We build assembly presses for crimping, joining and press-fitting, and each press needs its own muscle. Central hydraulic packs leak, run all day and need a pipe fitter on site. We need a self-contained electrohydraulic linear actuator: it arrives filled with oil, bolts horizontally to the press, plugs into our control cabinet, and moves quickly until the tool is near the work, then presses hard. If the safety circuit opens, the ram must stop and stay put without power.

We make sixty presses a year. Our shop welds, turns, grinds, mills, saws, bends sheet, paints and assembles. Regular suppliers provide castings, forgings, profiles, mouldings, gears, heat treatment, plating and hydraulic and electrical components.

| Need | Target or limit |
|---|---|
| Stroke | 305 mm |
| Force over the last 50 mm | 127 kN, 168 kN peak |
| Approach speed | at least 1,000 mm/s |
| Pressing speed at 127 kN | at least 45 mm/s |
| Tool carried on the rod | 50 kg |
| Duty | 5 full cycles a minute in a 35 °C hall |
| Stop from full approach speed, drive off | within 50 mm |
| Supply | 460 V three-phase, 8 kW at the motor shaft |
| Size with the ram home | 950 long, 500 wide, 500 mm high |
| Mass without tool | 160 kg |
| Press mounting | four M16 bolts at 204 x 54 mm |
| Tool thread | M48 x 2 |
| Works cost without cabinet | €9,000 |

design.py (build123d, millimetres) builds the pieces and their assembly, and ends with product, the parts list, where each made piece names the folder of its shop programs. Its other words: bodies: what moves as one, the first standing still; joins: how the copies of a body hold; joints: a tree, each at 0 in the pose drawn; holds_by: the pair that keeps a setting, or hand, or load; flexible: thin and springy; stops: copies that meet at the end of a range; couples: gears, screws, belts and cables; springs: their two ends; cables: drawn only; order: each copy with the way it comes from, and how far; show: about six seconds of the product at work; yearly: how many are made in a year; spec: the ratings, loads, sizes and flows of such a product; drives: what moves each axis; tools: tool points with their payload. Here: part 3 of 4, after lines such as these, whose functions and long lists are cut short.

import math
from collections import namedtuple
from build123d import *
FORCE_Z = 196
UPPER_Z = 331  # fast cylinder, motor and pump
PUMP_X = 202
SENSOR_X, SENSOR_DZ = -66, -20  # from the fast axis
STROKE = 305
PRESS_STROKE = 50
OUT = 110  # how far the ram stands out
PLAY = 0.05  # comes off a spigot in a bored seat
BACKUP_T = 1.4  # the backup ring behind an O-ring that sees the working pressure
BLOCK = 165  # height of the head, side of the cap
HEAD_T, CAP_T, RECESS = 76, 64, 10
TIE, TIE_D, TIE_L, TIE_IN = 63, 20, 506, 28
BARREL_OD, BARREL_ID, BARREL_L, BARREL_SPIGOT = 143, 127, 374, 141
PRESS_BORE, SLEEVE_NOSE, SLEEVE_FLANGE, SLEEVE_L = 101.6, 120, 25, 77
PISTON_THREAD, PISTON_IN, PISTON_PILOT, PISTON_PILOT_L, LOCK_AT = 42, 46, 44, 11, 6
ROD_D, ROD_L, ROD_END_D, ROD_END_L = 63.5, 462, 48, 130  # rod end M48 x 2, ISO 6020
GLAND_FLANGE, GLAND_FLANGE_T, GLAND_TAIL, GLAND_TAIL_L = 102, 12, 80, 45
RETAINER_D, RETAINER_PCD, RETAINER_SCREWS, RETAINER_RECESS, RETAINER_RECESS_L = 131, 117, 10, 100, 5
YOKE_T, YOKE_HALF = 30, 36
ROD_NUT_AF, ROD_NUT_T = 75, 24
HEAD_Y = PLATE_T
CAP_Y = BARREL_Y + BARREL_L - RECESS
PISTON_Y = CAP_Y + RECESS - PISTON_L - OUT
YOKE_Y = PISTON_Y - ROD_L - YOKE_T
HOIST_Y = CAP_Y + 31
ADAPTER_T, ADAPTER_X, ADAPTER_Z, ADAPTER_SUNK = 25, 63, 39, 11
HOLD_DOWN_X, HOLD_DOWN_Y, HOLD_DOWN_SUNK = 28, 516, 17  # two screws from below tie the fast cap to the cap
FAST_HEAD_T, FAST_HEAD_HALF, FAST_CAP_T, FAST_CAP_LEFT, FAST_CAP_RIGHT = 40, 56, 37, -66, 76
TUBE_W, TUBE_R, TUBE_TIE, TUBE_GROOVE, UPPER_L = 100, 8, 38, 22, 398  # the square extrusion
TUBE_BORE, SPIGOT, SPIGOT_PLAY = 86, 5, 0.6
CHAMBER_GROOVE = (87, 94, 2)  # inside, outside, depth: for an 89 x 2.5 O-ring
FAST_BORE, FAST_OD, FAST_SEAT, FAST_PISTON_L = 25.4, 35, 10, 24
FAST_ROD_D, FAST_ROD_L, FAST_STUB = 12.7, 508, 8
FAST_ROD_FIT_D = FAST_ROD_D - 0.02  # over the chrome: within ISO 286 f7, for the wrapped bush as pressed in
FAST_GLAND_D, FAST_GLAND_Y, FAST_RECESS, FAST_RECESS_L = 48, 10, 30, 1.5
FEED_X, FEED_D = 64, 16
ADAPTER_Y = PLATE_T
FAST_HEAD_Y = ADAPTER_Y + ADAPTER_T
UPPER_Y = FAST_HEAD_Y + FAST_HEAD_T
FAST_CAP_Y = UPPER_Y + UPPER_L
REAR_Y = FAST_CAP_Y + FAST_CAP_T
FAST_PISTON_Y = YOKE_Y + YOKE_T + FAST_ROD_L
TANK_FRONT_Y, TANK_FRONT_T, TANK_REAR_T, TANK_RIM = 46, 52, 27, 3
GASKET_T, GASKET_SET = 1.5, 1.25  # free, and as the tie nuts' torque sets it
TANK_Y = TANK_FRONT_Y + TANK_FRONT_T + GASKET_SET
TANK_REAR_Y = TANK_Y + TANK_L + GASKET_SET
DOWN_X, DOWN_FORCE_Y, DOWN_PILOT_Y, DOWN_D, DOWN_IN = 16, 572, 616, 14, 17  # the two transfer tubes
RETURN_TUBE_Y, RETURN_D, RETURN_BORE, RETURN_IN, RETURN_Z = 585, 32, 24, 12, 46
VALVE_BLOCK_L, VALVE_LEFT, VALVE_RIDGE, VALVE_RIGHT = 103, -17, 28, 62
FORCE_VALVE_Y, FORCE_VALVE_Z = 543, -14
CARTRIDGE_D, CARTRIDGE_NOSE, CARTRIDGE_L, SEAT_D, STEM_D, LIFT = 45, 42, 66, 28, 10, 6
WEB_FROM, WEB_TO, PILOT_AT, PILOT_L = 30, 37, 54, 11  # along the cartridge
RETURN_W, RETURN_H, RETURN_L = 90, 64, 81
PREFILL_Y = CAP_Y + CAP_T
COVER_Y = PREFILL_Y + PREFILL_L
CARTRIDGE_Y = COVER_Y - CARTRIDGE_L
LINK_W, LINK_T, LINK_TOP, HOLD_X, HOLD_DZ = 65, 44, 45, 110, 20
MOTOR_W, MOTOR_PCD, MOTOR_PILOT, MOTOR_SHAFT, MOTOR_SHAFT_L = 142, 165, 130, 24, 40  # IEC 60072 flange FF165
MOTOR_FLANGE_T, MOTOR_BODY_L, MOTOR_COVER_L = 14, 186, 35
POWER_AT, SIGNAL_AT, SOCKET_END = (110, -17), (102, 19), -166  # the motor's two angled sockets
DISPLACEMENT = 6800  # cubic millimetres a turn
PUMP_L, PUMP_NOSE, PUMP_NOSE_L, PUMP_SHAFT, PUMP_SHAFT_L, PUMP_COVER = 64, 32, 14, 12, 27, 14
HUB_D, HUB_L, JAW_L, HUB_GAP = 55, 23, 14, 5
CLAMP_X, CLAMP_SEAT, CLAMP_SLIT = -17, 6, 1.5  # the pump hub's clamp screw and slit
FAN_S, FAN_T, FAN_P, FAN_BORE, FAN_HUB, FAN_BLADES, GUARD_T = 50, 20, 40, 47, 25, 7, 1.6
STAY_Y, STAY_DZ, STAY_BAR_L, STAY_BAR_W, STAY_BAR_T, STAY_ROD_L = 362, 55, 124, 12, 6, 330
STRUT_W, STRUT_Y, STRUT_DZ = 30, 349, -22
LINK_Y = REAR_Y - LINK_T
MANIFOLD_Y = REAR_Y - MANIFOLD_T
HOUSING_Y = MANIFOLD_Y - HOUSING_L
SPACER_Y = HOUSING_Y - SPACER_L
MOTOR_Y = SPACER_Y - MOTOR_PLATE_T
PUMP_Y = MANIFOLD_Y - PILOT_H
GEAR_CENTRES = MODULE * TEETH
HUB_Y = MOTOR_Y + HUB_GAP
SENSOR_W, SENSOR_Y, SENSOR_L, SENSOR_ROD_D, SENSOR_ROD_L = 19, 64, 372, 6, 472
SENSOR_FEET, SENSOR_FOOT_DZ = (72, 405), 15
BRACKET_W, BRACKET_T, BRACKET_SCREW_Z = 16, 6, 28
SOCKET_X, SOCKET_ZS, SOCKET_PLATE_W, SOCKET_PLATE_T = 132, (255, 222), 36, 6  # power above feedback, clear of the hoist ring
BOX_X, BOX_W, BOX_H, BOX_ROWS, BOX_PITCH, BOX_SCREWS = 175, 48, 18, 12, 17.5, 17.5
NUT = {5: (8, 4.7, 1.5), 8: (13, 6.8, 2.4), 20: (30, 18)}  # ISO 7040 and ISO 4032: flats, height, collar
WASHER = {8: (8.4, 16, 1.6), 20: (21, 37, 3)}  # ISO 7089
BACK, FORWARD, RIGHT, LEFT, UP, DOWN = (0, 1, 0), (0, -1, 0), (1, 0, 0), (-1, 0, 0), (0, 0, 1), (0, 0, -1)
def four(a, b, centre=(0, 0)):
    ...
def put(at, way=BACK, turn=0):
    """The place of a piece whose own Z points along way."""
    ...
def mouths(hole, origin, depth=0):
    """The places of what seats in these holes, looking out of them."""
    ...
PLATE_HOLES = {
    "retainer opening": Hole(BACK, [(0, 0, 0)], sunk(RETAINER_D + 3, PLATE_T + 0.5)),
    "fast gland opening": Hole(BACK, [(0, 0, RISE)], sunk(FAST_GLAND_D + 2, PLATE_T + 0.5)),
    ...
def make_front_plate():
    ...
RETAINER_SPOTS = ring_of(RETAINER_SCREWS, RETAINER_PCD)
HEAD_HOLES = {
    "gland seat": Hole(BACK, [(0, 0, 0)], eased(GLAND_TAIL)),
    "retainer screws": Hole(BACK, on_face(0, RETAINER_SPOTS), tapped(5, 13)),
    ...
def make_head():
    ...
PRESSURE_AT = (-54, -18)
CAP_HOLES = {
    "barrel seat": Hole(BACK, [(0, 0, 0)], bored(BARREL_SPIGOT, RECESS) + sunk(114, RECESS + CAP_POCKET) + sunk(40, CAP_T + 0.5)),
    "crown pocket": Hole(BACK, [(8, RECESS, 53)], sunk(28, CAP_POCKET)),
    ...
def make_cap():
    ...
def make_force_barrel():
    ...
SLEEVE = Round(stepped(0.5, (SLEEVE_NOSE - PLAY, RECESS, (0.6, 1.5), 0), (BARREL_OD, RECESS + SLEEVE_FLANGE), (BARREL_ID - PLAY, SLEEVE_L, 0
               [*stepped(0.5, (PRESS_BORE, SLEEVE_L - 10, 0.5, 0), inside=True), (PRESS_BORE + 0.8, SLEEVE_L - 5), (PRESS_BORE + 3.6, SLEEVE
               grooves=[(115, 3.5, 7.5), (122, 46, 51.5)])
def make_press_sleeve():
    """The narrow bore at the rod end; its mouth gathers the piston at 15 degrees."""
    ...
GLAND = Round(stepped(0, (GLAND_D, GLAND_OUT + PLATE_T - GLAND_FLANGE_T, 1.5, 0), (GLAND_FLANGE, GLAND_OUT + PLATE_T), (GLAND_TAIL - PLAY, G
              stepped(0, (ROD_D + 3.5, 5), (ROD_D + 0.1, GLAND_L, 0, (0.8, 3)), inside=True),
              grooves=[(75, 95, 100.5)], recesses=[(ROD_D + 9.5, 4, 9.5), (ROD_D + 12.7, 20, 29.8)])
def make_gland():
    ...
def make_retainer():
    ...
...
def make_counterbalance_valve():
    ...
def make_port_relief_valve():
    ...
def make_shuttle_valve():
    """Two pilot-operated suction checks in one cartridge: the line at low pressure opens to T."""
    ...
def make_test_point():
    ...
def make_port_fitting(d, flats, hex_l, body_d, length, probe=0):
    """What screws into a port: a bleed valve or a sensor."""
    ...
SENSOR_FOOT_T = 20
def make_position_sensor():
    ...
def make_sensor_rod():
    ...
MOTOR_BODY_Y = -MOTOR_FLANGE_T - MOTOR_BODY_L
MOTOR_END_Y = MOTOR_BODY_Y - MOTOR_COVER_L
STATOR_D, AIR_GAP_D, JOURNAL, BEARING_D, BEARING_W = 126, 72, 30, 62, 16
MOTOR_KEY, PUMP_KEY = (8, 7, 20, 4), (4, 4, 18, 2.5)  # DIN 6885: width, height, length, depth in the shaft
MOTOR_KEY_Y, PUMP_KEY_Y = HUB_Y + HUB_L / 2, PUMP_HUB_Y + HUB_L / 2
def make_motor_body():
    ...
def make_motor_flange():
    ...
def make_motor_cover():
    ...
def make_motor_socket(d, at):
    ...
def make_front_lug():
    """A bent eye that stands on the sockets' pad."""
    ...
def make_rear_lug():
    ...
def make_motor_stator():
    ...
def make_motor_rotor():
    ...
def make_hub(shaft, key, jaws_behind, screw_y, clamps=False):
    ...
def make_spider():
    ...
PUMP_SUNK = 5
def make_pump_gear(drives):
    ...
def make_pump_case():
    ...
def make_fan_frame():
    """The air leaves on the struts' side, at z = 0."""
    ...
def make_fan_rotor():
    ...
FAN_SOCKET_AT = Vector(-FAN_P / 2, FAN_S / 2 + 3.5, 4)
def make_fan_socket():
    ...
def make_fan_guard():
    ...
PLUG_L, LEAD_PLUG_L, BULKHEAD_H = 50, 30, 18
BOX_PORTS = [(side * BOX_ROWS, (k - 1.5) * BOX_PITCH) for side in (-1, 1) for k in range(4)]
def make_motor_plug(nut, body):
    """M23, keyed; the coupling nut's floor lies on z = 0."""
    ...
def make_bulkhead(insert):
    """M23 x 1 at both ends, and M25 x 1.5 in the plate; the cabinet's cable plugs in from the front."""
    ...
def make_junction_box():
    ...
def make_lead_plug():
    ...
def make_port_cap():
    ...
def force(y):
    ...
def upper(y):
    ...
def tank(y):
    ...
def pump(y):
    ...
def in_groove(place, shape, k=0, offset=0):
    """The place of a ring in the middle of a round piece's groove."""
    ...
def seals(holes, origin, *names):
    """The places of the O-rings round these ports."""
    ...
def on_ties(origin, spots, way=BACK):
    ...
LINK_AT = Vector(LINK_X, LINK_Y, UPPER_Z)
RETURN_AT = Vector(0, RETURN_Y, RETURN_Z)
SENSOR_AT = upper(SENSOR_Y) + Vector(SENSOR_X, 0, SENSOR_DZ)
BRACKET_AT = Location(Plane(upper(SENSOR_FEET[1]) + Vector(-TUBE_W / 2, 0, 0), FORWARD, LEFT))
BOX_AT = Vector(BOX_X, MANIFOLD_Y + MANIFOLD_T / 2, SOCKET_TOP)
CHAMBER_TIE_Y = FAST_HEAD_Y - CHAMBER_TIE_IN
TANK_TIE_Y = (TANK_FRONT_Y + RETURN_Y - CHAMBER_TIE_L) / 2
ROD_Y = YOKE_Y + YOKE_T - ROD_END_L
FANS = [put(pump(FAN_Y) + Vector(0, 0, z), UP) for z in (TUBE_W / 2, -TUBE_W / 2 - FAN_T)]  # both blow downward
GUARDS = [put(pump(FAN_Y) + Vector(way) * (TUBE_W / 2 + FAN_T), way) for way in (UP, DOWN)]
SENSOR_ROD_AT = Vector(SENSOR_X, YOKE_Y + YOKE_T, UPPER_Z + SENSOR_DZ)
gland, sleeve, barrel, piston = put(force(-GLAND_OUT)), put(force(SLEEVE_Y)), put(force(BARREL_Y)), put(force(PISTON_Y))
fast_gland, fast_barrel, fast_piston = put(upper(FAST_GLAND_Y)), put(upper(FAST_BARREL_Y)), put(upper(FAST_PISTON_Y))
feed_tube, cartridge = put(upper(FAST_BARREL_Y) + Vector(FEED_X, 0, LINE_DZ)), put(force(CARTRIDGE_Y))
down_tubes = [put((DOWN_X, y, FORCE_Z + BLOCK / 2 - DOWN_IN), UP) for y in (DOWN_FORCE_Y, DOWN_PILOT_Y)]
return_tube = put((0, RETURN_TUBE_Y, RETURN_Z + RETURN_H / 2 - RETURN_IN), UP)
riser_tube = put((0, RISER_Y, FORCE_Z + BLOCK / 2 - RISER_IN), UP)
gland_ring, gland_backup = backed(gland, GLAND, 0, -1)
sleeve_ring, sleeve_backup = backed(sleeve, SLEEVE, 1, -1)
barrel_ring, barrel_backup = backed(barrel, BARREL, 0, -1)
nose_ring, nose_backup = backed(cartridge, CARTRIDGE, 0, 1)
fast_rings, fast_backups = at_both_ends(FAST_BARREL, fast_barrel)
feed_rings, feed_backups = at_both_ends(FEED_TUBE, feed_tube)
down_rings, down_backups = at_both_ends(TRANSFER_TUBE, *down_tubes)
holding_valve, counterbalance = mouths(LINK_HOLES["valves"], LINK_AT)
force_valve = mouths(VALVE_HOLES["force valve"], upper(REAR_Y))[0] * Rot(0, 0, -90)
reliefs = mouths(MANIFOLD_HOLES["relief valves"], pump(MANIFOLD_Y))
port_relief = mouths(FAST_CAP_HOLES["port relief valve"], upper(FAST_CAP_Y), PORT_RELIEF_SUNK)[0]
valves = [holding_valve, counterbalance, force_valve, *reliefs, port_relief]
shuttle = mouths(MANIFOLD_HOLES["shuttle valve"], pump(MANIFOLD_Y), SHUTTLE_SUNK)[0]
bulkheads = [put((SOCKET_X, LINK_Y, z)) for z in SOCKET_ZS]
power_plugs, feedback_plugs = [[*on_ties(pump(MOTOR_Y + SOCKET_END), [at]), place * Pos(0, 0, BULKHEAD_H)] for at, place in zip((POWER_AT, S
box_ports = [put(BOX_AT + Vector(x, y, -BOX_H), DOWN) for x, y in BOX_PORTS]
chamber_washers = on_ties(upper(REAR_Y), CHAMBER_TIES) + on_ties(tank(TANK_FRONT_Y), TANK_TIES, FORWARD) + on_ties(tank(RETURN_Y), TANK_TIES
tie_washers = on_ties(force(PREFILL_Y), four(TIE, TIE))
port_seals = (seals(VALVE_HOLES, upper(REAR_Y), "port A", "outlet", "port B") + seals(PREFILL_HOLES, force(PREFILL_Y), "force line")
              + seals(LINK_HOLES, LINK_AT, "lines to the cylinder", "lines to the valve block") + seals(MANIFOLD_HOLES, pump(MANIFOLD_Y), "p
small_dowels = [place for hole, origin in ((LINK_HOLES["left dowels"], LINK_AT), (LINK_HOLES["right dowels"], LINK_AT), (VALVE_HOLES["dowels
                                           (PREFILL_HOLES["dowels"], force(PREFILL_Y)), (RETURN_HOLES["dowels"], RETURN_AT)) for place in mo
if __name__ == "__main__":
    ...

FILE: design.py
    large_plugs = mouths(MANIFOLD_HOLES["lines A and B"], pump(MANIFOLD_Y), 3) + mouths(TANK_FRONT_HOLES["left fill port"], tank(TANK_FRONT_Y), 3)
    small_plugs = (mouths(MANIFOLD_HOLES["gauge ports"], pump(MANIFOLD_Y), 2) + mouths(FAST_HEAD_HOLES["line B"], upper(FAST_HEAD_Y)) + mouths(COVER_HOLES["pilot bleed port"], force(COVER_Y))
                   + mouths(FAST_HEAD_HOLES["vent plug"], upper(FAST_HEAD_Y), PLUG_SUNK) + mouths(VALVE_HOLES["bleed port"], upper(REAR_Y), PLUG_SUNK))
    stay_ends = [(-TUBE_W / 2, LEFT), (PUMP_X + TUBE_W / 2, RIGHT)]
    key_tops = [shaft / 2 - key[3] + key[1] for shaft, key in ((MOTOR_SHAFT, MOTOR_KEY), (PUMP_SHAFT, PUMP_KEY))]
    motor = Location(pump(MOTOR_Y))

    def many(piece, places):
        return [place * piece for place in places]

    assembly = Compound(children=[
        Location(force(HEAD_Y)) * make_head(),  # Head-1
        Location(force(0)) * make_front_plate(),  # Front plate-1
        Location(force(CAP_Y)) * make_cap(),  # Cap-1
        barrel * make_force_barrel(),  # Force barrel-1
        sleeve * make_press_sleeve(),  # Press sleeve-1
        gland * make_gland(),  # Gland-1
        put(force(0)) * make_retainer(),  # Retainer-1
        *many(make_tie_rod(), on_ties(force(HEAD_Y + HEAD_T - TIE_IN), four(TIE, TIE))),  # Tie rod
        *many(make_ring(*WASHER[20]), tie_washers),  # Tie washer
        *many(make_nut(20, *NUT[20]), [p * Pos(0, 0, WASHER[20][2]) for p in tie_washers]),  # Tie nut
        *many(make_screw(12, 35), mouths(PLATE_HOLES["head screws"], force(0), 13)),  # Plate screw
        *many(make_screw(5, 30), on_ties(force(6.5), RETAINER_SPOTS, FORWARD)),  # Retainer screw
        *many(make_pin(8, 0, 20, 0.8), mouths(PLATE_HOLES["dowels"], force(0), 10) + mouths(SPACER_HOLES["strut dowel"], pump(SPACER_Y), 10)),  # Dowel
        gland * Pos(0, 0, GLAND.recesses[0][1]) * make_wiper(ROD_D, GLAND.recesses[0][0], 5.2, 4),  # Rod wiper-1
        gland * Pos(0, 0, GLAND.recesses[1][1]) * make_u_cup(ROD_D, GLAND.recesses[1][0], 9.5),  # Rod seal-1
        gland_ring * make_o_ring(75, 3),  # Gland O-ring-1
        gland_backup * make_ring(75, GLAND_TAIL, BACKUP_T),  # Gland backup ring-1
        in_groove(sleeve, SLEEVE) * make_o_ring(115, 3),  # Sleeve nose O-ring-1
        sleeve_ring * make_o_ring(122, 3),  # Sleeve O-ring-1
        sleeve_backup * make_ring(122, BARREL_ID, BACKUP_T),  # Sleeve backup ring-1
        barrel_ring * make_o_ring(136, 3),  # Barrel O-ring-1
        barrel_backup * make_ring(136, BARREL_SPIGOT, BACKUP_T),  # Barrel backup ring-1
        *many(make_hoist_ring(), [Location(Plane(force(HOIST_Y) + Vector(s * BLOCK / 2, 0, 0), (0, s, 0), (s, 0, 0))) for s in (1, -1)]),  # Hoist ring

        put(force(ROD_Y)) * make_force_rod(),  # Force rod-1
        piston * make_force_piston(),  # Force piston-1
        put(force(PISTON_Y + LOCK_AT) + Vector(0, 0, (PISTON_PILOT - PLAY) / 2 + 8), UP) * make_set_screw(6, 8),  # Piston set screw-1
        in_groove(piston, FORCE_PISTON, 0, -3.15) * make_ring(FORCE_PISTON.grooves[0][0] - 1.8, PRESS_BORE + 0.4, 6.3),  # Piston seal-1
        in_groove(piston, FORCE_PISTON, 2, -7.4) * make_wear_ring(BARREL_ID - 3, BARREL_ID - PLAY, 14.8),  # Wear ring-1
        Location(force(YOKE_Y)) * make_yoke(),  # Yoke-1
        put(force(YOKE_Y), FORWARD) * make_nut(ROD_END_D, ROD_NUT_AF, ROD_NUT_T),  # Rod nut-1
        put(upper(YOKE_Y + YOKE_T - FAST_FRONT_L)) * make_fast_rod(),  # Fast rod-1
        fast_piston * make_fast_piston(),  # Fast piston-1
        fast_piston * Pos(0, 0, (STUB_LEAD[1] + STUB_SEAT_L) / 2) * make_o_ring(FAST_STUB, STUB_CORD),  # Piston O-ring-1
        in_groove(fast_piston, FAST_PISTON, 0, -1.65) * make_ring(FAST_PISTON.grooves[0][0] - 0.7, FAST_BORE + 0.4, 3.3),  # Fast piston seal-1
        in_groove(fast_piston, FAST_PISTON, 1, -4.15) * make_wear_ring(22.4, FAST_BORE - PLAY, 8.3),  # Fast wear ring-1
        put(upper(YOKE_Y), FORWARD) * make_ring(*WASHER[8]),  # Yoke washer-1
        *many(make_nut(8, *NUT[8]), [put(upper(FAST_PISTON_Y + FAST_PISTON_L)), put(upper(YOKE_Y - WASHER[8][2]), FORWARD)]),  # Lock nut
        put(SENSOR_ROD_AT) * make_sensor_rod(),  # Sensor rod-1
        put(SENSOR_ROD_AT) * make_nut(5, 8, 2.5),  # Sensor nut-1

        Location(upper(ADAPTER_Y)) * make_adapter(),  # Adapter-1
        *many(make_screw(10, 35), mouths(ADAPTER_HOLES["plate screws"], upper(ADAPTER_Y), ADAPTER_SUNK)),  # Adapter screw
        fast_gland * make_fast_gland(),  # Fast gland-1
        fast_gland * Pos(0, 0, FAST_RECESS_L) * make_wiper(FAST_ROD_FIT_D, FAST_WIPER_D + 0.1, 4, 2),  # Fast wiper-1
        fast_gland * Pos(0, 0, FAST_RECESS_L + 5) * make_ring(FAST_ROD_D + PLAY, FAST_BUSH_D + 0.06, FAST_BUSH_L),  # Fast bush-1
        fast_gland * Pos(0, 0, FAST_GLAND_L - 6) * make_u_cup(FAST_ROD_D, FAST_SEAL_D, 4.8),  # Fast rod seal-1
        in_groove(fast_gland, FAST_GLAND) * make_o_ring(29, 2),  # Fast gland O-ring-1
        Location(upper(FAST_HEAD_Y)) * make_fast_head(),  # Fast head-1
        Location(upper(FAST_CAP_Y)) * make_fast_cap(),  # Fast cap-1
        riser_tube * make_riser_tube(),  # Riser tube-1
        *many(make_o_ring(19, 2), [in_groove(riser_tube, RISER_TUBE, k) for k in (0, 1)]),  # Riser O-ring

        *many(make_screw(8, 160), mouths(CAP_HOLES["hold-down screws"], force(CAP_Y), HOLD_DOWN_SUNK)),  # Hold-down screw
        fast_barrel * make_fast_barrel(),  # Fast barrel-1
        *many(make_o_ring(32, 2), fast_rings),  # Fast barrel O-ring
        *many(make_ring(32, FAST_OD, BACKUP_T), fast_backups),  # Fast barrel backup ring
        feed_tube * make_feed_tube(),  # Feed tube-1
        *many(make_o_ring(13.5, 1.5), feed_rings),  # Feed tube O-ring
        *many(make_ring(13.5, FEED_D, BACKUP_T), feed_backups),  # Feed tube backup ring
        Location(upper(UPPER_Y)) * make_upper_chamber(),  # Upper chamber-1
        *many(make_o_ring(89, 2.5), [put(upper(y)) for y in (UPPER_Y - CHAMBER_GROOVE[2] / 2, FAST_CAP_Y + CHAMBER_GROOVE[2] / 2)]),  # Chamber O-ring
        put(upper(UPPER_Y + SPIGOT)) * make_upper_foam(),  # Upper foam-1
        *many(make_chamber_tie_rod(), on_ties(upper(CHAMBER_TIE_Y), CHAMBER_TIES) + on_ties(tank(TANK_TIE_Y), TANK_TIES)),  # Chamber tie rod
        *many(make_ring(*WASHER[8]), chamber_washers),  # Chamber washer
        *many(make_nut(8, *NUT[8]), [p * Pos(0, 0, WASHER[8][2]) for p in chamber_washers]),  # Chamber nut

        Location(tank(TANK_FRONT_Y)) * make_accumulator_front(),  # Accumulator front-1
        Location(tank(TANK_Y)) * make_accumulator_tube(),  # Accumulator tube-1
        Location(tank(TANK_REAR_Y)) * make_accumulator_rear(),  # Accumulator rear-1
        *many(make_accumulator_gasket(), [put(tank(y - (GASKET_T + GASKET_SET) / 2)) for y in (TANK_Y, TANK_REAR_Y)]),  # Accumulator gasket
        put(tank(TANK_Y + FOAM_IN)) * make_accumulator_foam(),  # Accumulator foam-1
        *many(make_screw(8, 100), mouths(TANK_FRONT_HOLES["screws"], tank(TANK_FRONT_Y), TANK_SUNK) + mouths(TANK_REAR_HOLES["screws"], tank(TANK_REAR_Y), TANK_SUNK)),  # Accumulator screw
        *many(make_o_ring(24, 2), seals(TANK_FRONT_HOLES, tank(TANK_FRONT_Y), "drains from the head")),  # Drain O-ring
        mouths(TANK_FRONT_HOLES["right fill port"], tank(TANK_FRONT_Y), 3)[0] * make_plug(12),  # Burst plug-1

        Location(force(PREFILL_Y)) * make_prefill_body(),  # Prefill body-1
        Location(force(COVER_Y)) * make_prefill_cover(),  # Prefill cover-1
        cartridge * make_prefill_sleeve(),  # Prefill sleeve-1
        cartridge * make_prefill_poppet(),  # Prefill poppet-1
        cartridge * Pos(0, 0, PILOT_AT) * make_pilot_piston(),  # Pilot piston-1
        cartridge * Pos(0, 0, WEB_TO) * make_prefill_spring(),  # Prefill spring-1
        nose_ring * make_o_ring(38, 2.5),  # Cartridge nose O-ring-1
        nose_backup * make_ring(38, CARTRIDGE_NOSE, BACKUP_T),  # Cartridge backup ring-1
        in_groove(cartridge, CARTRIDGE, 2) * make_o_ring(41, 2.5),  # Cartridge O-ring-1
        *many(make_o_ring(55, 2.5), [put(force(y + FACE_GROOVE[2] / 2)) for y in (PREFILL_Y, COVER_Y)]),  # Prefill O-ring
        *many(make_screw(10, 100), mouths(COVER_HOLES["screws"], force(COVER_Y), COVER_SUNK)),  # Prefill screw
        Location(upper(REAR_Y)) * make_valve_block(),  # Valve block-1
        *many(make_screw(6, 100), mouths(VALVE_HOLES["screws"], upper(REAR_Y), VALVE_SUNK)),  # Valve block screw
        *many(make_transfer_tube(), down_tubes),  # Transfer tube
        *many(make_o_ring(11, 2), down_rings),  # Transfer O-ring
        *many(make_ring(11, DOWN_D, BACKUP_T), down_backups),  # Transfer backup ring
        Location(RETURN_AT) * make_return_block(),  # Return block-1
        *many(make_screw(8, 90), mouths(RETURN_HOLES["screws"], RETURN_AT, RETURN_SUNK)),  # Return screw
        mouths(RETURN_HOLES["earth screw"], RETURN_AT)[0] * make_screw(5, 8),  # Earth screw-1
        return_tube * make_return_tube(),  # Return tube-1
        *many(make_o_ring(29, 2), [in_groove(return_tube, RETURN_TUBE, k) for k in (0, 1)]),  # Return tube O-ring
        seals(RETURN_HOLES, RETURN_AT, "oil way")[0] * make_o_ring(28, 2),  # Return O-ring-1

        Location(LINK_AT) * make_link_block(),  # Link block-1
        *many(make_screw(8, 150), mouths(FAST_CAP_HOLES["link screws"], upper(FAST_CAP_Y), 9)),  # Link screw
        *many(make_pin(6, 0, 16, 0.6), small_dowels),  # Link dowel
        Location(pump(MANIFOLD_Y)) * make_pump_manifold(),  # Pump manifold-1
        *many(make_screw(8, 70), mouths(LINK_HOLES["manifold screws"], LINK_AT, 10)),  # Manifold screw
        *many(make_o_ring(10, 2), port_seals),  # Port O-ring
        *many(make_o_ring(14, 2), seals(MANIFOLD_HOLES, pump(MANIFOLD_Y), "lines A and B from the left", "pump ports")),  # Suction O-ring
        *many(make_o_ring(16, 2), seals(FAST_CAP_HOLES, upper(FAST_CAP_Y), "line T") + seals(LINK_HOLES, LINK_AT, "line T")),  # Tank line O-ring
        *many(make_plug(12), large_plugs),  # Large plug
        *many(make_plug(10), small_plugs),  # Small plug
        holding_valve * make_solenoid_valve(),  # Solenoid valve-1
        holding_valve * make_solenoid_coil(),  # Solenoid coil-1
        force_valve * make_solenoid_valve(),  # Force valve-1
        force_valve * make_solenoid_coil(),  # Force valve coil-1
        counterbalance * make_counterbalance_valve(),  # Counterbalance valve-1
        port_relief * make_port_relief_valve(),  # Port relief valve-1
        *many(make_relief_valve(), reliefs),  # Relief valve
        *many(make_o_ring(15.3, 2.2), [valve * Pos(0, 0, -1.15) for valve in valves]),  # Valve collar O-ring
        *many(make_o_ring(10, 1.8), [in_groove(valve, NOSE) for valve in valves]),  # Valve nose O-ring
        shuttle * make_shuttle_valve(),  # Shuttle valve-1
        shuttle * Pos(0, 0, -1.5) * make_o_ring(23.6, 2.9),  # Shuttle collar O-ring-1
        in_groove(shuttle, SHUTTLE, 0) * make_o_ring(19, 1.8),  # Shuttle middle O-ring-1
        in_groove(shuttle, SHUTTLE, 1) * make_o_ring(17, 1.8),  # Shuttle nose O-ring-1
        *many(make_port_fitting(10, 14, 6, 9, 19), mouths(MANIFOLD_HOLES["spill gallery"], pump(MANIFOLD_Y), 3) + mouths(MANIFOLD_HOLES["line T"], pump(MANIFOLD_Y))),  # Bleed valve
        mouths(MANIFOLD_HOLES["test point"], pump(MANIFOLD_Y))[0] * make_test_point(),  # Test point-1
        mouths(CAP_HOLES["pressure port"], force(CAP_Y))[0] * make_port_fitting(12, 19, 10, 18, 48),  # Pressure sensor-1
        mouths(RETURN_HOLES["temperature port"], RETURN_AT)[0] * make_port_fitting(12, 19, 8, 14, 26, 28),  # Temperature sensor-1

        Location(pump(PUMP_Y)) * make_pump_case(),  # Pump case-1
        Location(pump(PUMP_Y)) * make_pump_gear(True),  # Pump gear-1
        Location(pump(PUMP_Y) + Vector(GEAR_CENTRES, 0, 0)) * make_pump_gear(False),  # Pump idler-1
        *many(make_screw(6, 70), on_ties(pump(PUMP_Y - PUMP_L + PUMP_SUNK), PUMP_SCREWS, FORWARD)),  # Pump screw
        Location(pump(HOUSING_Y)) * make_pump_housing(),  # Pump housing-1
        Location(pump(SPACER_Y)) * make_coupling_spacer(),  # Coupling spacer-1
        motor * make_motor_plate(),  # Motor plate-1
        *many(make_screw(8, 150), on_ties(pump(MOTOR_Y + STACK_SUNK), CHAMBER_TIES, FORWARD)),  # Stack screw
        Location(pump(HUB_Y)) * make_hub(MOTOR_SHAFT, MOTOR_KEY, True, SET_SCREW_Y[0] - HUB_Y),  # Motor hub-1
        Location(pump(HUB_Y + HUB_L)) * make_spider(),  # Spider-1
        Location(pump(PUMP_HUB_Y)) * make_hub(PUMP_SHAFT, PUMP_KEY, False, SET_SCREW_Y[1] - PUMP_HUB_Y, clamps=True),  # Pump hub-1
        put(pump(PUMP_HUB_Y + HUB_L / 2) + Vector(CLAMP_X, 0, -CLAMP_SEAT), DOWN) * make_screw(6, 20),  # Hub clamp screw-1
        put(pump(MOTOR_KEY_Y) + Vector(key_tops[0] - MOTOR_KEY[1], 0, 0), RIGHT) * make_key(*MOTOR_KEY[:3]),  # Motor key-1
        put(pump(PUMP_KEY_Y) + Vector(key_tops[1] - PUMP_KEY[1], 0, 0), RIGHT) * make_key(*PUMP_KEY[:3]),  # Pump key-1
        *many(make_set_screw(5, 12), [put(pump(y) + Vector(top + 12, 0, 0), RIGHT) for y, top in zip(SET_SCREW_Y, key_tops)]),  # Hub set screw
        motor * make_motor_flange(),  # Motor flange-1
        motor * make_motor_body(),  # Motor body-1
        motor * make_motor_cover(),  # Motor cover-1
        motor * make_motor_stator(),  # Motor stator-1
        motor * make_motor_rotor(),  # Motor rotor-1
        *many(make_ring(JOURNAL, BEARING_D, BEARING_W), [put(pump(MOTOR_Y + y)) for y in (-MOTOR_FLANGE_T - 12, MOTOR_BODY_Y - BEARING_W)]),  # Motor bearing
        put(pump(MOTOR_Y + MOTOR_END_Y + 4)) * make_ring(10.1, 56, 12),  # Motor encoder-1
        motor * make_motor_socket(28, POWER_AT),  # Motor power socket-1
        motor * make_motor_socket(24, SIGNAL_AT),  # Motor signal socket-1
        motor * make_front_lug(),  # Motor front lug-1
        motor * make_rear_lug(),  # Motor rear lug-1
        *many(make_screw(10, 35), on_ties(pump(MOTOR_Y - MOTOR_FLANGE_T), MOTOR_BOLTS, FORWARD)),  # Motor screw
        *many(make_fan_frame(), FANS),  # Fan frame
        *many(make_fan_rotor(), FANS),  # Fan rotor
        *many(make_fan_socket(), FANS),  # Fan socket
        *many(make_fan_guard(), GUARDS),  # Fan guard
        *many(make_screw(4, 30), [guard * Pos(x, y, GUARD_T) for guard in GUARDS for x, y in four(FAN_P / 2, FAN_P / 2)]),  # Fan screw

        Location(upper(STRUT_Y) + Vector(TUBE_W / 2, 0, STRUT_DZ), (0, 0, -90)) * make_strut(),  # Strut-1
        *many(make_stay_bar(), [put((x, STAY_Y, UPPER_Z), way) for x, way in stay_ends]),  # Stay bar
        *many(make_pin(5, -STAY_ROD_L, 0, 0.6), [put(((PUMP_X + STAY_ROD_L) / 2, STAY_Y, UPPER_Z + z), RIGHT) for z in (-STAY_DZ, STAY_DZ)]),  # Stay rod
        *many(make_nut(5, *NUT[5]), [put((x, STAY_Y, UPPER_Z + z), way) * Pos(0, 0, STAY_BAR_T) for x, way in stay_ends for z in (-STAY_DZ, STAY_DZ)]),  # Stay nut
        BRACKET_AT * make_sensor_bracket(),  # Sensor bracket-1
        BRACKET_AT * Pos(0, BRACKET_SCREW_Z, BRACKET_T) * make_screw(5, 12),  # Bracket screw-1
        Location(SENSOR_AT) * make_position_sensor(),  # Position sensor-1
        *many(make_screw(4, 25), [put((-FAST_HEAD_HALF - SENSOR_FOOT_T, y, UPPER_Z + z), LEFT) for y in SENSOR_FEET for z in SENSOR_FOOT_SPOTS]),  # Sensor screw
        Location((SOCKET_X, LINK_Y - SOCKET_PLATE_T, SOCKET_TOP)) * make_connector_plate(),  # Connector plate-1
        *many(make_screw(5, 14), mouths(LINK_HOLES["connector plate screws"], LINK_AT, -SOCKET_PLATE_T)),  # Connector screw
        bulkheads[0] * make_bulkhead(19),  # Bulkhead socket-1
        bulkheads[1] * make_bulkhead(16),  # Feedback bulkhead socket-1
        *many(make_motor_plug(28, 24), power_plugs),  # Motor plug
        *many(make_motor_plug(26, 21), feedback_plugs),  # Feedback plug
        put(BOX_AT, DOWN) * make_junction_box(),  # Junction box-1
        *many(make_screw(4, 25), mouths(MANIFOLD_HOLES["junction box screws"], pump(MANIFOLD_Y), -BOX_H)),  # Junction screw
        *many(make_lead_plug(), [box_ports[0], *box_ports[2:]]),  # Lead plug
        box_ports[1] * make_port_cap(),  # Port cap-1
    ])


# ================================================================ product
def copies(name, *numbers):
    """copies("Pin", 3) is the first three; copies("Pin", 2, 4) is the second to the fourth."""
    first, last = (1, *numbers) if len(numbers) == 1 else numbers
    return [f"{name}-{k}" for k in range(first, last + 1)]


def thread(male, d, pitch, start, end):
    return {"male": male, "d": d, "pitch": pitch, "from": list(start), "to": list(end)}


def axial(male, d, pitch, z0, z1):
    return thread(male, d, pitch, (0, 0, z0), (0, 0, z1))


def made(name, material, finish, shape=None, holes=None):
    threads = [axial(*t) for t in shape.threads] if shape else []
    threads += [thread(False, s.d, s.pitch, p, Vector(p) + Vector(h.way) * s.depth) for h in (holes or {}).values() for s in h.steps if s.kind == "tap" for p in h.places]
    return {name: {"folder": name.lower().replace(" ", "_"), "material": material, "finish": finish, **({"threads": threads} if threads else {})}}


def bought(title, material, finish, grams, *threads):
    return {"bought": title, "material": material, "finish": finish, "grams": grams, **({"threads": list(threads)} if threads else {})}


def standard(title, finish="blackened steel"):
    return {"bought": title, "finish": finish}


def o_ring(bore, cord):
    return {"bought": f"ORING {bore}x{cord}", "material": "rubber NBR"}


def backup_ring(inner, outer, grams=1):
    return bought(f"backup ring {inner} x {outer} x {BACKUP_T}, NBR 90", "rubber NBR", "#e0d8a0 plastic", grams)


def step(names, way=None, travel=40):
    names = [names] if isinstance(names, str) else names
    return {"put": names, **({"from": list(way), "travel": travel} if way else {})}


def group(name, steps, way, travel):
    return [{"group": name, "steps": steps}, step("@" + name, way, travel)]


def with_rings(name, way, travel, *pairs):
    """A tube that gets each pair of rings, one from each end, before it goes in."""
    axis = Vector(BACK if way in (BACK, FORWARD) else UP)
    return group(name.lower(), [step(name), *[step(ring, axis * side, 20) for pair in pairs for ring, side in zip(pair, (-1, 1))]], way, travel)


def with_seals(names, k, way, travel=80):
    """A cartridge valve, which gets its two O-rings over its nose before it is screwed in."""
    return group(f"valve {k}", [step(names), step(f"Valve collar O-ring-{k}", -Vector(way)), step(f"Valve nose O-ring-{k}", -Vector(way), 20)], way, travel)


def lead(d, finish, *points):
    return {"d": d, "finish": finish, "through": [["frame", list(at), list(Vector(way).normalized())] for at, way in points]}


def drop(port, *points):
    """A black lead from a port of the junction box."""
    return lead(4, "black rubber", (BOX_AT + Vector(*BOX_PORTS[port - 1], -BOX_H - LEAD_PLUG_L), DOWN), *points)


def across(y):
    """Between barrel and accumulator, over to the left side."""
    return ((95, y, LEAD_Z), LEFT), ((-45, y, LEAD_Z), LEFT)


def pumped(travel, bore, rod=0):
    """The degrees that the motor turns to move a piston so far."""
    return round(360 * travel * math.pi / 4 * (bore ** 2 - rod ** 2) / DISPLACEMENT)


def fans(turns):
    return {"upper fan": 360 * turns, "lower fan": 360 * turns}


AT_HOME = -pumped(OUT, FAST_BORE, FAST_ROD_D)
AT_WORK = AT_HOME + pumped(STROKE - PRESS_STROKE, FAST_BORE)
AT_END = AT_WORK + pumped(PRESS_STROKE, PRESS_BORE)
SQUEEZE = 7 * 360  # the turns that compress the press chamber's oil to 160 bar
STEEL, TOUGH, IRON = "steel C45", "alloy steel 42CrMo4", "ductile iron"
ALUMINIUM, STRONG, EXTRUDED = "aluminium 6061-T6", "aluminium 7075-T6", "aluminium 6063-T6"
NICKEL, CLEAR, SATIN, BLUE, YELLOW_ZINC = "#8d8a88 steel", "#d2d2d4 aluminium", "#bfc0ba aluminium", "#1f6ea8 aluminium", "brass"
BLUE_PAINT = "#1f6ea8 paint"
MOTOR = "brushless servo motor, 142 flange, short keyed shaft 24 x 40, 460 V, 20 N m and 19 A rated, 25 N m stall, 1.07 N m/A, 6000 rpm, absolute encoder"
PUMP = "reversible external gear pump, 6.8 cc/rev, 250 bar, 5500 rpm"
SOLENOID = "solenoid poppet valve 2/2, normally closed, blocks both ways, closes within 30 ms, cartridge M18x1.5, 350 bar, 40 l/min, 24 V 19 W"
FORCE_VALVE = "solenoid poppet valve 2/2, normally closed, free flow from nose to side, cartridge M18x1.5, 350 bar, 40 l/min, 24 V 19 W"
SENSOR = "linear position transducer, rod type, 325 mm, 24 V, 0-10 V"
FAN = "axial fan with brushless motor, 50 x 50 x 20, 24 V 2 W, 25 m3/h"
CARTRIDGE_THREAD = axial(True, 18, 1.5, -3, -10)
BULKHEAD_THREADS = axial(True, SOCKET_THREAD, 1.5, 0, -8), axial(True, 23, 1, BULKHEAD_H, 5)
MOTOR_PARTS = ["Motor flange-1", "Motor body-1", "Motor cover-1", "Motor stator-1", "Motor rotor-1", *copies("Motor bearing", 2), "Motor encoder-1",
               "Motor power socket-1", "Motor signal socket-1", "Motor front lug-1", "Motor rear lug-1"]
PLUG_END_Y = MOTOR_Y + SOCKET_END + PLUG_L
PLUG_REAR_Y = LINK_Y + BULKHEAD_H + PLUG_L
FAN_LEAD_ENDS = [(fan * Pos(FAN_SOCKET_AT - Vector(5, 0, 0))).position for fan in FANS]
COIL_PLUG_Y = LINK_Y - 47
LEAD_Z = 110

product = {
    "name": "Two-speed servo electro-hydraulic linear actuator",
    "yearly": 60,
    "pieces": {
        **made("Front plate", "structural steel S355", NICKEL, holes=PLATE_HOLES),
        **made("Head", STEEL, NICKEL, holes=HEAD_HOLES),
        **made("Cap", STEEL, NICKEL, holes=CAP_HOLES),
        **made("Force barrel", TOUGH, BLUE_PAINT),
        **made("Press sleeve", TOUGH, BLUE_PAINT),
        **made("Gland", IRON, "steel"),
        **made("Retainer", STEEL, NICKEL),
        **made("Tie rod", TOUGH, "zinc steel", TIE_ROD),
        **made("Force rod", STEEL, "chrome", FORCE_ROD),
        **made("Force piston", IRON, "steel", FORCE_PISTON, FORCE_PISTON_HOLES),
        **made("Yoke", STEEL, NICKEL, holes=YOKE_HOLES),
        **made("Fast rod", TOUGH, "chrome", FAST_ROD),
        **made("Fast piston", TOUGH, "steel"),
        **made("Adapter", STRONG, "#6c6a68 aluminium", holes=ADAPTER_HOLES),
        **made("Fast gland", ALUMINIUM, BLUE),
        **made("Fast head", ALUMINIUM, CLEAR, holes=FAST_HEAD_HOLES),
        **made("Fast cap", ALUMINIUM, CLEAR, holes=FAST_CAP_HOLES),
        **made("Fast barrel", "structural steel S355", "steel"),
        **made("Feed tube", ALUMINIUM, BLUE),
        **made("Upper chamber", EXTRUDED, SATIN, holes=UPPER_HOLES),
        **made("Riser tube", ALUMINIUM, CLEAR),
        **made("Upper foam", "foam", "#b8c4a8 plastic"),
        **made("Chamber tie rod", TOUGH, YELLOW_ZINC, CHAMBER_TIE_ROD),
        **made("Accumulator front", ALUMINIUM, CLEAR, holes=TANK_FRONT_HOLES),
        **made("Accumulator tube", EXTRUDED, SATIN),
        **made("Accumulator rear", ALUMINIUM, CLEAR, holes=TANK_REAR_HOLES),
        **made("Accumulator gasket", "rubber NBR", "black rubber"),
        **made("Accumulator foam", "foam", "#b8c4a8 plastic"),
        **made("Prefill body", STRONG, "#b4aaa0 aluminium"),
        **made("Prefill cover", STRONG, "#b4aaa0 aluminium", holes=COVER_HOLES),
        **made("Prefill sleeve", TOUGH, "steel"),
        **made("Prefill poppet", TOUGH, "steel", POPPET),
        **made("Pilot piston", IRON, "steel", PILOT_PISTON),
        **made("Prefill spring", "spring steel", "steel"),
        **made("Valve block", ALUMINIUM, CLEAR, holes=VALVE_HOLES),
        **made("Transfer tube", STEEL, "blackened steel"),
        **made("Return block", ALUMINIUM, CLEAR, holes=RETURN_HOLES),
        **made("Return tube", ALUMINIUM, BLUE),
        **made("Link block", ALUMINIUM, CLEAR, holes=LINK_HOLES),
        **made("Pump manifold", ALUMINIUM, BLUE, holes=MANIFOLD_HOLES),
        **made("Pump housing", EXTRUDED, SATIN, holes=HOUSING_HOLES),
        **made("Coupling spacer", ALUMINIUM, BLUE),
        **made("Motor plate", ALUMINIUM, CLEAR, holes=MOTOR_PLATE_HOLES),
        **made("Strut", EXTRUDED, CLEAR),
        **made("Stay bar", ALUMINIUM, CLEAR),
        **made("Sensor bracket", ALUMINIUM, BLUE, holes=BRACKET_HOLES),
        **made("Connector plate", ALUMINIUM, CLEAR, holes=SOCKET_PLATE_HOLES),
        "Tie washer": standard("ISO7089 M20", YELLOW_ZINC),
        "Tie nut": standard("ISO4032 M20", YELLOW_ZINC),
        "Chamber washer": standard("ISO7089 M8", YELLOW_ZINC),
        "Chamber nut": standard("ISO7040 M8", YELLOW_ZINC),
        "Yoke washer": standard("ISO7089 M8", YELLOW_ZINC),
        "Lock nut": standard("ISO7040 M8", YELLOW_ZINC),
        "Sensor nut": standard("ISO4035 M5", "zinc steel"),
        "Stay nut": standard("ISO7040 M5", "zinc steel"),
        "Stay rod": standard(f"ROD M5x{STAY_ROD_L}", YELLOW_ZINC),

        # The rod nut, the set screws and the fans' screws go in with thread locker; the dowels lie shut in between two reamed holes.
        "Rod nut": bought("thin hexagon nut M48x2, ISO 8675, 75 across flats", "steel C45", NICKEL, 560, axial(False, ROD_END_D, 2, 0, ROD_NUT_T)),
        # The socket screws are class 12.9; the four in the front plate, at 70 N m, carry the fast cylinder's pull and no press force. The tie nuts get 400 N m.
        "Plate screw": standard("ISO4762 M12x35"),
        "Retainer screw": standard("ISO4762 M5x30"),
        "Adapter screw": standard("ISO4762 M10x35"),
        "Accumulator screw": standard("ISO4762 M8x100"),
        "Hold-down screw": standard("ISO4762 M8x160"),
        "Prefill screw": standard("ISO4762 M10x100"),
        "Valve block screw": standard("ISO4762 M6x100"),
        "Return screw": standard("ISO4762 M8x90"),
        "Link screw": standard("ISO4762 M8x150"),
        "Manifold screw": standard("ISO4762 M8x70"),
        "Pump screw": standard("ISO4762 M6x70"),
        "Stack screw": standard("ISO4762 M8x150"),
        "Motor screw": standard("ISO4762 M10x35"),
        "Fan screw": standard("ISO4762 M4x30", "zinc steel"),
        "Bracket screw": standard("ISO4762 M5x12", "zinc steel"),
        "Sensor screw": standard("ISO4762 M4x25", "zinc steel"),
        "Connector screw": standard("ISO4762 M5x14", "zinc steel"),
        "Junction screw": standard("ISO4762 M4x25", "zinc steel"),
        "Piston set screw": standard("ISO4026 M6x8"),
        "Hub set screw": standard("ISO4026 M5x12"),
        "Hub clamp screw": standard("ISO4762 M6x20"),
        "Earth screw": standard("ISO4762 M5x8", YELLOW_ZINC),
        "Dowel": standard("ISO2338 8x20", "steel"),
        "Link dowel": standard("ISO2338 6x16", "steel"),
        "Motor key": bought("parallel key DIN6885 A 8 x 7 x 20, steel C45", STEEL, "steel", 8),
        "Pump key": bought("parallel key DIN6885 A 4 x 4 x 18, steel C45", STEEL, "steel", 2),
        "Hoist ring": bought("swivel hoist ring M12, 1000 kg", "alloy steel 42CrMo4", "blackened steel", 490, axial(True, 12, 1.75, 0, -18)),
        "Gland O-ring": o_ring(75, 3),
        "Sleeve nose O-ring": o_ring(115, 3),
        "Sleeve O-ring": o_ring(122, 3),
        "Barrel O-ring": o_ring(136, 3),
        "Piston O-ring": o_ring(FAST_STUB, STUB_CORD),
        "Fast gland O-ring": o_ring(29, 2),
        "Fast barrel O-ring": o_ring(32, 2),
        "Feed tube O-ring": o_ring(13.5, 1.5),
        "Drain O-ring": o_ring(24, 2),
        "Riser O-ring": o_ring(19, 2),
        "Chamber O-ring": o_ring(89, 2.5),
        "Cartridge nose O-ring": o_ring(38, 2.5),
        "Cartridge O-ring": o_ring(41, 2.5),
        "Prefill O-ring": o_ring(55, 2.5),
        "Transfer O-ring": o_ring(11, 2),
        "Return tube O-ring": o_ring(29, 2),
        "Return O-ring": o_ring(28, 2),
        "Port O-ring": o_ring(10, 2),
        "Suction O-ring": o_ring(14, 2),
        "Tank line O-ring": o_ring(16, 2),
        "Valve collar O-ring": o_ring(15.3, 2.2),
        "Valve nose O-ring": o_ring(10, 1.8),
        "Shuttle collar O-ring": o_ring(23.6, 2.9),
        "Shuttle middle O-ring": o_ring(19, 1.8),
        "Shuttle nose O-ring": o_ring(17, 1.8),
        "Gland backup ring": backup_ring(75, GLAND_TAIL),
        "Sleeve backup ring": backup_ring(122, BARREL_ID, 2),
        "Barrel backup ring": backup_ring(136, BARREL_SPIGOT, 2),
        "Fast barrel backup ring": backup_ring(32, FAST_OD, 0.3),
        "Feed tube backup ring": backup_ring(13.5, FEED_D, 0.1),
        "Cartridge backup ring": backup_ring(38, CARTRIDGE_NOSE, 0.4),
        "Transfer backup ring": backup_ring(11, DOWN_D, 0.1),
        "Rod wiper": bought("double-lip rod wiper 63.5 x 73 x 5.2, polyurethane", "TPU", "#b08a40 plastic", 6),
        "Rod seal": bought("hydraulic rod seal 63.5 x 76.2 x 9.5, polyurethane u-cup, 400 bar", "TPU", "blue", 11),
        "Fast wiper": bought("metal-cased press-in rod wiper 12.7 x 22.2 x 4, polyurethane", "TPU", "#28506e plastic", 1),
        "Fast rod seal": bought("hydraulic rod seal 12.7 x 19.05 x 4.8, polyurethane u-cup, 400 bar", "TPU", "blue", 1),
        "Fast bush": bought("wrapped composite bush 12.7 x 15.08 x 19", "bronze", "bronze", 8),
        "Piston seal": bought("piston seal 101.6 x 86.1 x 6.3, polyurethane ring on a nitrile energiser, 400 bar", "TPU", "#e0a020 plastic", 16),
        "Fast piston seal": bought("piston seal 25.4 x 17.9 x 3.3, polyurethane ring on a nitrile energiser, 400 bar", "TPU", "#e0a020 plastic", 1),
        "Wear ring": {**bought("split wear ring 127 x 124 x 15, filled PTFE", "PTFE", "#4aa0c0 plastic", 19), "flexible": True},
        "Fast wear ring": {**bought("split wear ring 25.4 x 22.4 x 8.3, filled PTFE", "PTFE", "#4aa0c0 plastic", 2), "flexible": True},
        "Large plug": bought("screw plug M12x1.5 with captive NBR seal, hexagon socket 6, 400 bar", "mild steel S235", "zinc steel", 12, axial(True, 12, 1.5, 0, -9)),
        "Small plug": bought("screw plug M10x1 with captive NBR seal, hexagon socket 5, 400 bar", "mild steel S235", YELLOW_ZINC, 7, axial(True, 10, 1, 0, -7)),
        "Burst plug": bought("burst plug M12x1.5 with captive NBR seal, opens at 3 bar, stands vacuum", "brass", "brass", 12, axial(True, 12, 1.5, 0, -9)),
        "Solenoid valve": bought(SOLENOID, "mild steel S235", "zinc steel", 120, CARTRIDGE_THREAD),
        "Solenoid coil": bought(SOLENOID, "copper in PA6", "black plastic", 160),
        "Force valve": bought(FORCE_VALVE, "mild steel S235", "zinc steel", 120, CARTRIDGE_THREAD),
        "Force valve coil": bought(FORCE_VALVE, "copper in PA6", "black plastic", 160),
        "Counterbalance valve": bought("counterbalance valve, cartridge M18x1.5, relieves from side to nose at 70 bar, free reverse flow, 350 bar, 40 l/min", "mild steel S235", "zinc steel", 75, CARTRIDGE_THREAD),
        "Port relief valve": bought("shock and anti-cavitation valve, cartridge M18x1.5, relieves from nose to side at 160 bar, free reverse flow, 40 l/min", "mild steel S235", "zinc steel", 85, CARTRIDGE_THREAD),
        "Relief valve": bought("pressure relief valve, cartridge M18x1.5, relieves from side to nose, set by its screw from 50 to 250 bar", "mild steel S235", YELLOW_ZINC, 110, CARTRIDGE_THREAD),
        "Shuttle valve": bought("dual pilot-operated suction check valve, cartridge M27x2, 350 bar, 30 l/min at 0.25 bar", "mild steel S235", "zinc steel", 150, axial(True, 27, 2, -4, -14)),
        "Bleed valve": bought("fill and bleed valve M10x1 with captive NBR seal", "stainless steel 304", "stainless steel", 18, axial(True, 10, 1, 0, -7)),
        "Test point": bought("pressure test coupling M10x1 with cap and captive NBR seal, 400 bar", "mild steel S235", YELLOW_ZINC, 70, axial(True, 10, 1, 0, -7)),
        "Pressure sensor": bought("pressure transducer 0-250 bar, 4-20 mA, 24 V, M12x1.5 with captive seal", "stainless steel 304", "stainless steel", 80, axial(True, 12, 1.5, 0, -9)),
        "Temperature sensor": bought("oil temperature probe Pt100, M12x1.5 with captive seal", "stainless steel 304", "stainless steel", 45, axial(True, 12, 1.5, 0, -9)),
        "Position sensor": bought(SENSOR, "aluminium 6063-T6", CLEAR, 380),
        "Sensor rod": bought(SENSOR, "stainless steel 304", BLUE, 100, axial(True, 5, 0.8, 5, -10)),
        "Pump case": bought(PUMP, "aluminium 7075-T6", "aluminium", 520),
        "Pump gear": bought(PUMP, "case-hardening steel 16MnCr5", "steel", 150),
        "Pump idler": bought(PUMP, "case-hardening steel 16MnCr5", "steel", 110),
        "Motor hub": bought("short jaw coupling hub, size 24, bore 24 with keyway", "aluminium 7075-T6", "dark grey paint", 140,
                            thread(False, 5, 0.8, (HUB_D / 2, SET_SCREW_Y[0] - HUB_Y, 0), (15.3, SET_SCREW_Y[0] - HUB_Y, 0))),
        "Pump hub": bought("short jaw coupling clamping hub, size 24, bore 12 with keyway, holds 35 N m by friction", "aluminium 7075-T6", "dark grey paint", 160,
                           thread(False, 5, 0.8, (HUB_D / 2, 6, 0), (7.8, 6, 0)), thread(False, 6, 1, (CLAMP_X, HUB_L / 2, CLAMP_SLIT / 2), (CLAMP_X, HUB_L / 2, 19))),
        "Spider": bought("jaw coupling spider, size 24, 60 N m", "TPU", "red plastic", 14),
        "Motor flange": bought(MOTOR, "aluminium A380", "#9c9ca0 aluminium", 750),
        "Motor body": bought(MOTOR, "aluminium 6063-T6", "#262626 paint", 1900),
        "Motor cover": bought(MOTOR, "aluminium A380", "#949290 paint", 900),
        "Motor stator": bought(MOTOR, "electrical steel M270-35A", "copper", 7200),
        "Motor rotor": bought(MOTOR, "steel C45", "steel", 4000),
        "Motor bearing": bought(MOTOR, "bearing steel 100Cr6", "steel", 200),
        "Motor encoder": bought(MOTOR, "PBT-GF30", "green plastic", 90),
        "Motor power socket": bought(MOTOR, "zinc", "nickel", 140, thread(True, 23, 1, (POWER_AT[0], SOCKET_END, POWER_AT[1]), (POWER_AT[0], SOCKET_END - 12, POWER_AT[1]))),
        "Motor signal socket": bought(MOTOR, "zinc", "nickel", 110, thread(True, 23, 1, (SIGNAL_AT[0], SOCKET_END, SIGNAL_AT[1]), (SIGNAL_AT[0], SOCKET_END - 12, SIGNAL_AT[1]))),
        "Motor front lug": bought(MOTOR, "mild steel S235", "zinc steel", 40),
        "Motor rear lug": bought(MOTOR, "mild steel S235", "zinc steel", 40),
        "Fan frame": bought(FAN, "PBT-GF30", "black plastic", 26),
        "Fan rotor": bought(FAN, "PBT-GF30", "dark grey plastic", 15),
        "Fan socket": bought(FAN, "PA6", "white plastic", 1),
        "Fan guard": bought("wire finger guard for a 50 mm fan", "mild steel S235", "chrome", 8),
        # The two inserts have different keys and pin circles: neither plug enters the other's socket.
        "Motor plug": bought("circular power plug M23, 5 poles and earth, keyed, 630 V 30 A", "zinc", "nickel", 90, axial(False, 23, 1, -10, 0)),
        "Feedback plug": bought("circular signal plug M23, 17 poles, keyed, screened", "zinc", "nickel", 75, axial(False, 23, 1, -10, 0)),
        "Bulkhead socket": bought("circular power feed-through M23, 5 poles and earth, keyed, 630 V 30 A", "zinc", "nickel", 70, *BULKHEAD_THREADS),
        "Feedback bulkhead socket": bought("circular signal feed-through M23, 17 poles, keyed, screened", "zinc", "nickel", 70, *BULKHEAD_THREADS),
        "Junction box": bought("passive M12 junction box, 8 ports, 24 V 4 A a port, with trunk socket", "PBT-GF30", "black plastic", 110,
                               *[thread(False, 12, 1, (x, y, BOX_H), (x, y, BOX_H - 9)) for x, y in BOX_PORTS]),
        "Lead plug": bought("circular cable plug M12 A, 4 pins, moulded, 4 A", "PA6", "black plastic", 12, axial(True, 12, 1, 0, -8)),
        "Port cap": bought("blanking cap M12 for a free port", "PA6", "black plastic", 2, axial(True, 12, 1, 0, -8)),
    },
    "bodies": {
        "frame": ["Head-1"],
        "ram": ["Force rod-1", "Force piston-1", "Piston set screw-1", "Piston seal-1", "Wear ring-1", "Yoke-1", "Rod nut-1", "Fast rod-1", "Fast piston-1", "Piston O-ring-1",
                "Fast piston seal-1", "Fast wear ring-1", "Yoke washer-1", *copies("Lock nut", 2), "Sensor rod-1", "Sensor nut-1"],
        "rotor": ["Motor rotor-1", "Motor key-1", "Motor hub-1", "Spider-1", "Pump hub-1", "Pump key-1", "Pump gear-1", *copies("Hub set screw", 2), "Hub clamp screw-1"],
        "idler": ["Pump idler-1"],
        "poppet": ["Prefill poppet-1", "Pilot piston-1"],
        "upper fan": ["Fan rotor-1"],
        "lower fan": ["Fan rotor-2"],
    },
    "joins": [
        ["Fast bush-1", "Fast gland-1", "press"],
        ["Fast wiper-1", "Fast gland-1", "press"],
        ["Pump hub-1", "Pump gear-1", "clamp"],
    ],
    "joints": [
        {"name": "stroke", "type": "slide", "on": "frame", "moves": "ram", "at": list(force(0)), "axis": list(FORWARD), "range": [-OUT, STROKE - OUT]},
        {"name": "motor", "type": "hinge", "on": "frame", "moves": "rotor", "at": list(pump(MOTOR_Y - MOTOR_FLANGE_T)), "axis": list(BACK)},
        {"name": "idler", "type": "hinge", "on": "frame", "moves": "idler", "at": list(pump(PUMP_Y - PUMP_COVER) + Vector(GEAR_CENTRES, 0, 0)), "axis": list(BACK)},
        {"name": "prefill", "type": "slide", "on": "frame", "moves": "poppet", "at": list(force(CARTRIDGE_Y + WEB_FROM)), "axis": list(FORWARD), "range": [0, LIFT], "holds_by": "load"},
        *[{"name": name, "type": "hinge", "on": "frame", "moves": name, "at": list((fan * Pos(0, 0, FAN_T / 2)).position), "axis": list(UP)} for name, fan in zip(("upper fan", "lower fan"), FANS)],
    ],
    "stops": [
        {"joint": "stroke", "at": -OUT, "between": ["Force piston-1", "Cap-1"]},
        {"joint": "stroke", "at": STROKE - OUT, "between": ["Force piston-1", "Head-1"]},
        {"joint": "prefill", "at": 0, "between": ["Prefill poppet-1", "Prefill sleeve-1"]},
        {"joint": "prefill", "at": LIFT, "between": ["Pilot piston-1", "Prefill sleeve-1"]},
    ],
    "couples": [{"follows": "idler", "drive": "motor", "ratio": -1, "between": ["Pump idler-1", "Pump gear-1"]}],
    "springs": [{"copy": "Prefill spring-1", "from": ["frame", list(force(CARTRIDGE_Y + WEB_TO))], "to": ["poppet", list(force(CARTRIDGE_Y + PILOT_AT))]}],
    # One motor turn moves the ram 13.4 mm on the fast piston and 0.84 mm on the force piston.
    # The counterbalance valve keeps 70 bar on the fast piston's rod side: it holds back 2.7 kN, where ram, tool and accumulator push with at most 1.3 kN.
    # Approach, holding valve open and force valve shut: the controller holds 4710 rpm, which gives 1000 mm/s, and 116 bar gives 3.2 kN. The ram slows to 100 mm/s as the seal enters the sleeve.
    # Pressing, force valve open and holding valve shut: the fast piston follows on oil from its port relief valve's check, and doesn't push on the yoke.
    # 160 bar and 19.2 N m give 127 kN, 211 bar and 25.3 N m give 168 kN, 4040 rpm gives 52 mm/s; the pump's suction way then loses 0.55 of the accumulator's 1.5 bar absolute.
    # Release: the motor turns back until the chamber is slack; only then can line B lift the prefill poppet. Without power the chamber empties through the force valve and the pump.
    # A full cycle leaves about 3.2 kJ in the oil, and fans and blocks shed about 300 W: 5.6 cycles a minute. The controller waits while the oil is over 60 degrees C.
    # Motor and stroke are one drive with oil between them: its forces hold over the last 50 mm, its speed before that, and its brake is the holding and the counterbalance valve
    "drives": [
        {"joint": "stroke", "by": ["Press sleeve-1", "Force piston-1"], "rated": 127000, "peak": 168000, "speed": 1000, "brake": True},
        {"joint": "motor", "by": ["Motor stator-1", "Motor rotor-1"], "rated": 20, "peak": 26, "speed": 5500 * 6},
        *[{"joint": name, "by": [f"Fan frame-{k}", f"Fan rotor-{k}"], "rated": 0.002, "peak": 0.003, "speed": 5000 * 6} for k, name in ((1, "upper fan"), (2, "lower fan"))],
    ],
    "tools": [{"on": "Force rod-1", "at": list(force(ROD_Y)), "payload_kg": 50}],
    # The cabinet (460 V 3~, breaker, filter, servo drive 27 A continuous, motion controller, 24 V 5 A supply, safety relay) plugs into the two bulkhead sockets and the junction box.
    # 460 V, 19 A rated, 24.5 A peak, 360 V of back-EMF at 5500 rpm: servo drive - upper bulkhead socket - orange cable, 4 x 4 mm2 with earth - motor.
    # The earth wire is bonded to the motor's frame and the sockets' shells; screws in bare threads carry it on to the blocks, and the return block's earth screw to the machine.
    # 8 V, 0.15 A: drive's feedback input - lower bulkhead socket - green cable - encoder and winding thermistor.
    # 24 V through the safety relay, 0.8 A each, from a controller output of its own that switches on the ram's position: port 1 - holding valve; port 8 - force valve.
    # 24 V, always on: ports 5 and 6 - fans, 0.1 A each. Port 2 is capped.
    # 24 V, to the controller's analogue inputs: port 7 - position, 0-10 V; port 4 - pressure, 4-20 mA; port 3 - oil temperature, Pt100.
    # The two-channel stop button takes the drive's torque off and the valves' 24 V away. From 1000 mm/s the ram then stops in about 47 mm: 30 while the holding valve closes, 17 on the counterbalance valve.
    # On the way home the port relief valve stops it within 10 mm of the holding valve's closing.
    "cables": [
        lead(9, "#58a832 plastic", ((SOCKET_X, PLUG_REAR_Y, SOCKET_ZS[1]), BACK), ((116, 596, 290), (-0.25, 0, 1)), ((104, 520, 389), (0.2, -1, 0.15)), ((140, 400, 402), (0.7, -1, 0.15)),
             ((248, 318, 412), (1, -0.7, -0.1)), ((306, 245, 372), (0.1, -1, -0.65)), ((PUMP_X + SIGNAL_AT[0], PLUG_END_Y, UPPER_Z + SIGNAL_AT[1]), FORWARD)),
        lead(12, "#f0601e plastic", ((SOCKET_X, PLUG_REAR_Y, SOCKET_ZS[0]), BACK), ((SOCKET_X, 605, 315), UP), ((119, 532, 388), (0.05, -1, 0.1)), ((159, 399, 398), (0.65, -1, 0)),
             ((262, 346, 397), (1, -0.45, -0.15)), ((326, 260, 342), (0, -1, -0.65)), ((PUMP_X + POWER_AT[0], PLUG_END_Y, UPPER_Z + POWER_AT[1]), FORWARD)),
        drop(1, ((160, 436, 204), FORWARD), ((154, 398, 250), (-0.3, 0, 1)), ((HOLD_X + 24, 398, 288), (-0.4, 0, 1)), ((HOLD_X + 18, COIL_PLUG_Y, UPPER_Z - HOLD_DZ), BACK)),
        drop(3, *across(477), ((-86, 508, LEAD_Z), BACK), ((-88, 550, LEAD_Z), BACK), ((-96, 583, 72), DOWN), ((-RETURN_W / 2 - 26, RETURN_TUBE_Y, RETURN_Z), RIGHT)),
        drop(4, *across(483), ((-79, 507, LEAD_Z), BACK), ((-79, 565, LEAD_Z), BACK), ((-60, 626, 152), UP), ((PRESSURE_AT[0], PREFILL_Y + 48, FORCE_Z + PRESSURE_AT[1]), FORWARD)),
        drop(5, ((172, 449, 213), (-1, -0.8, 0)), ((154, 441, 238), UP), (FAN_LEAD_ENDS[1], RIGHT)),
        drop(6, ((172, 436, 188), (-0.3, -1, 0)), ((162, 388, 240), (-0.3, 0, 1)), ((145, 390, 285), UP), ((144, 436, 366), (0, 0.25, 1)), ((164, 442, 386), RIGHT), (FAN_LEAD_ENDS[0], RIGHT)),
        drop(7, *across(465), ((-86, 465, 140), UP), ((-82, 469, 280), UP), ((SENSOR_X, SENSOR_Y + SENSOR_L + 12, UPPER_Z + SENSOR_DZ), FORWARD)),
        drop(8, *across(471), ((-86, 471, 140), UP), ((-88, 477, 255), UP), ((-91, FORCE_VALVE_Y, 342), UP), ((-73, FORCE_VALVE_Y, 360), RIGHT),
             ((VALVE_LEFT - 38, FORCE_VALVE_Y, UPPER_Z + FORCE_VALVE_Z + 25), DOWN)),
    ],
    # At the end the unit is evacuated and filled with ISO VG 32 through the test point, to 0.5 bar with the ram out, and bled at the fast head, the valve block and the manifold.
    "order": [
        step("Head-1"),
        *group("gland", [step("Gland-1"), step("Rod seal-1", FORWARD), step("Rod wiper-1", FORWARD), step("Gland backup ring-1", BACK), step("Gland O-ring-1", BACK)], FORWARD, 60),
        step("Retainer-1", FORWARD, 100),
        step(copies("Retainer screw", RETAINER_SCREWS), FORWARD, 90),
        *group("sleeve", [step("Press sleeve-1"), step("Sleeve nose O-ring-1", FORWARD), step("Sleeve backup ring-1", BACK), step("Sleeve O-ring-1", BACK)], BACK, 30),
        *group("force rod", [step("Force piston-1"), step("Piston seal-1", FORWARD), step("Wear ring-1", BACK), step("Force rod-1", FORWARD, 60), step("Piston set screw-1", UP, 50)], BACK, 520),
        *group("barrel", [step("Force barrel-1"), step("Barrel backup ring-1", BACK), step("Barrel O-ring-1", BACK)], BACK, 280),
        step(copies("Tie rod", 4), BACK, 440),
        step("Cap-1", BACK, 100),
        step(copies("Tie washer", 4), BACK),
        step(copies("Tie nut", 4), BACK),
        *with_rings("Riser tube-1", UP, 20, copies("Riser O-ring", 2)),
        *group("fast head", [
            step("Fast head-1"), step("Small plug-3", RIGHT), step("Small plug-5", UP),
            *group("fast gland", [step("Fast gland-1"), step("Fast bush-1", FORWARD), step("Fast wiper-1", FORWARD), step("Fast rod seal-1", BACK), step("Fast gland O-ring-1", BACK)], FORWARD, 30)], UP, 40),
        *group("front plate", [step("Front plate-1"), step(copies("Dowel", 4), BACK), step("Adapter-1", BACK), step(copies("Adapter screw", 4), BACK, 60)], FORWARD, 400),
        step(copies("Plate screw", 4), FORWARD, 60),
        step(copies("Chamber tie rod", 4), BACK, 80),
        *with_rings("Fast barrel-1", BACK, 30, copies("Fast barrel backup ring", 2), copies("Fast barrel O-ring", 2)),
        *group("fast rod", [step("Fast rod-1"), step("Piston O-ring-1", BACK, 50), step("Fast piston-1", BACK, 50), step("Lock nut-1", BACK), step("Fast piston seal-1", BACK, 50),
                            step("Fast wear ring-1", BACK, 50)], BACK, 740),
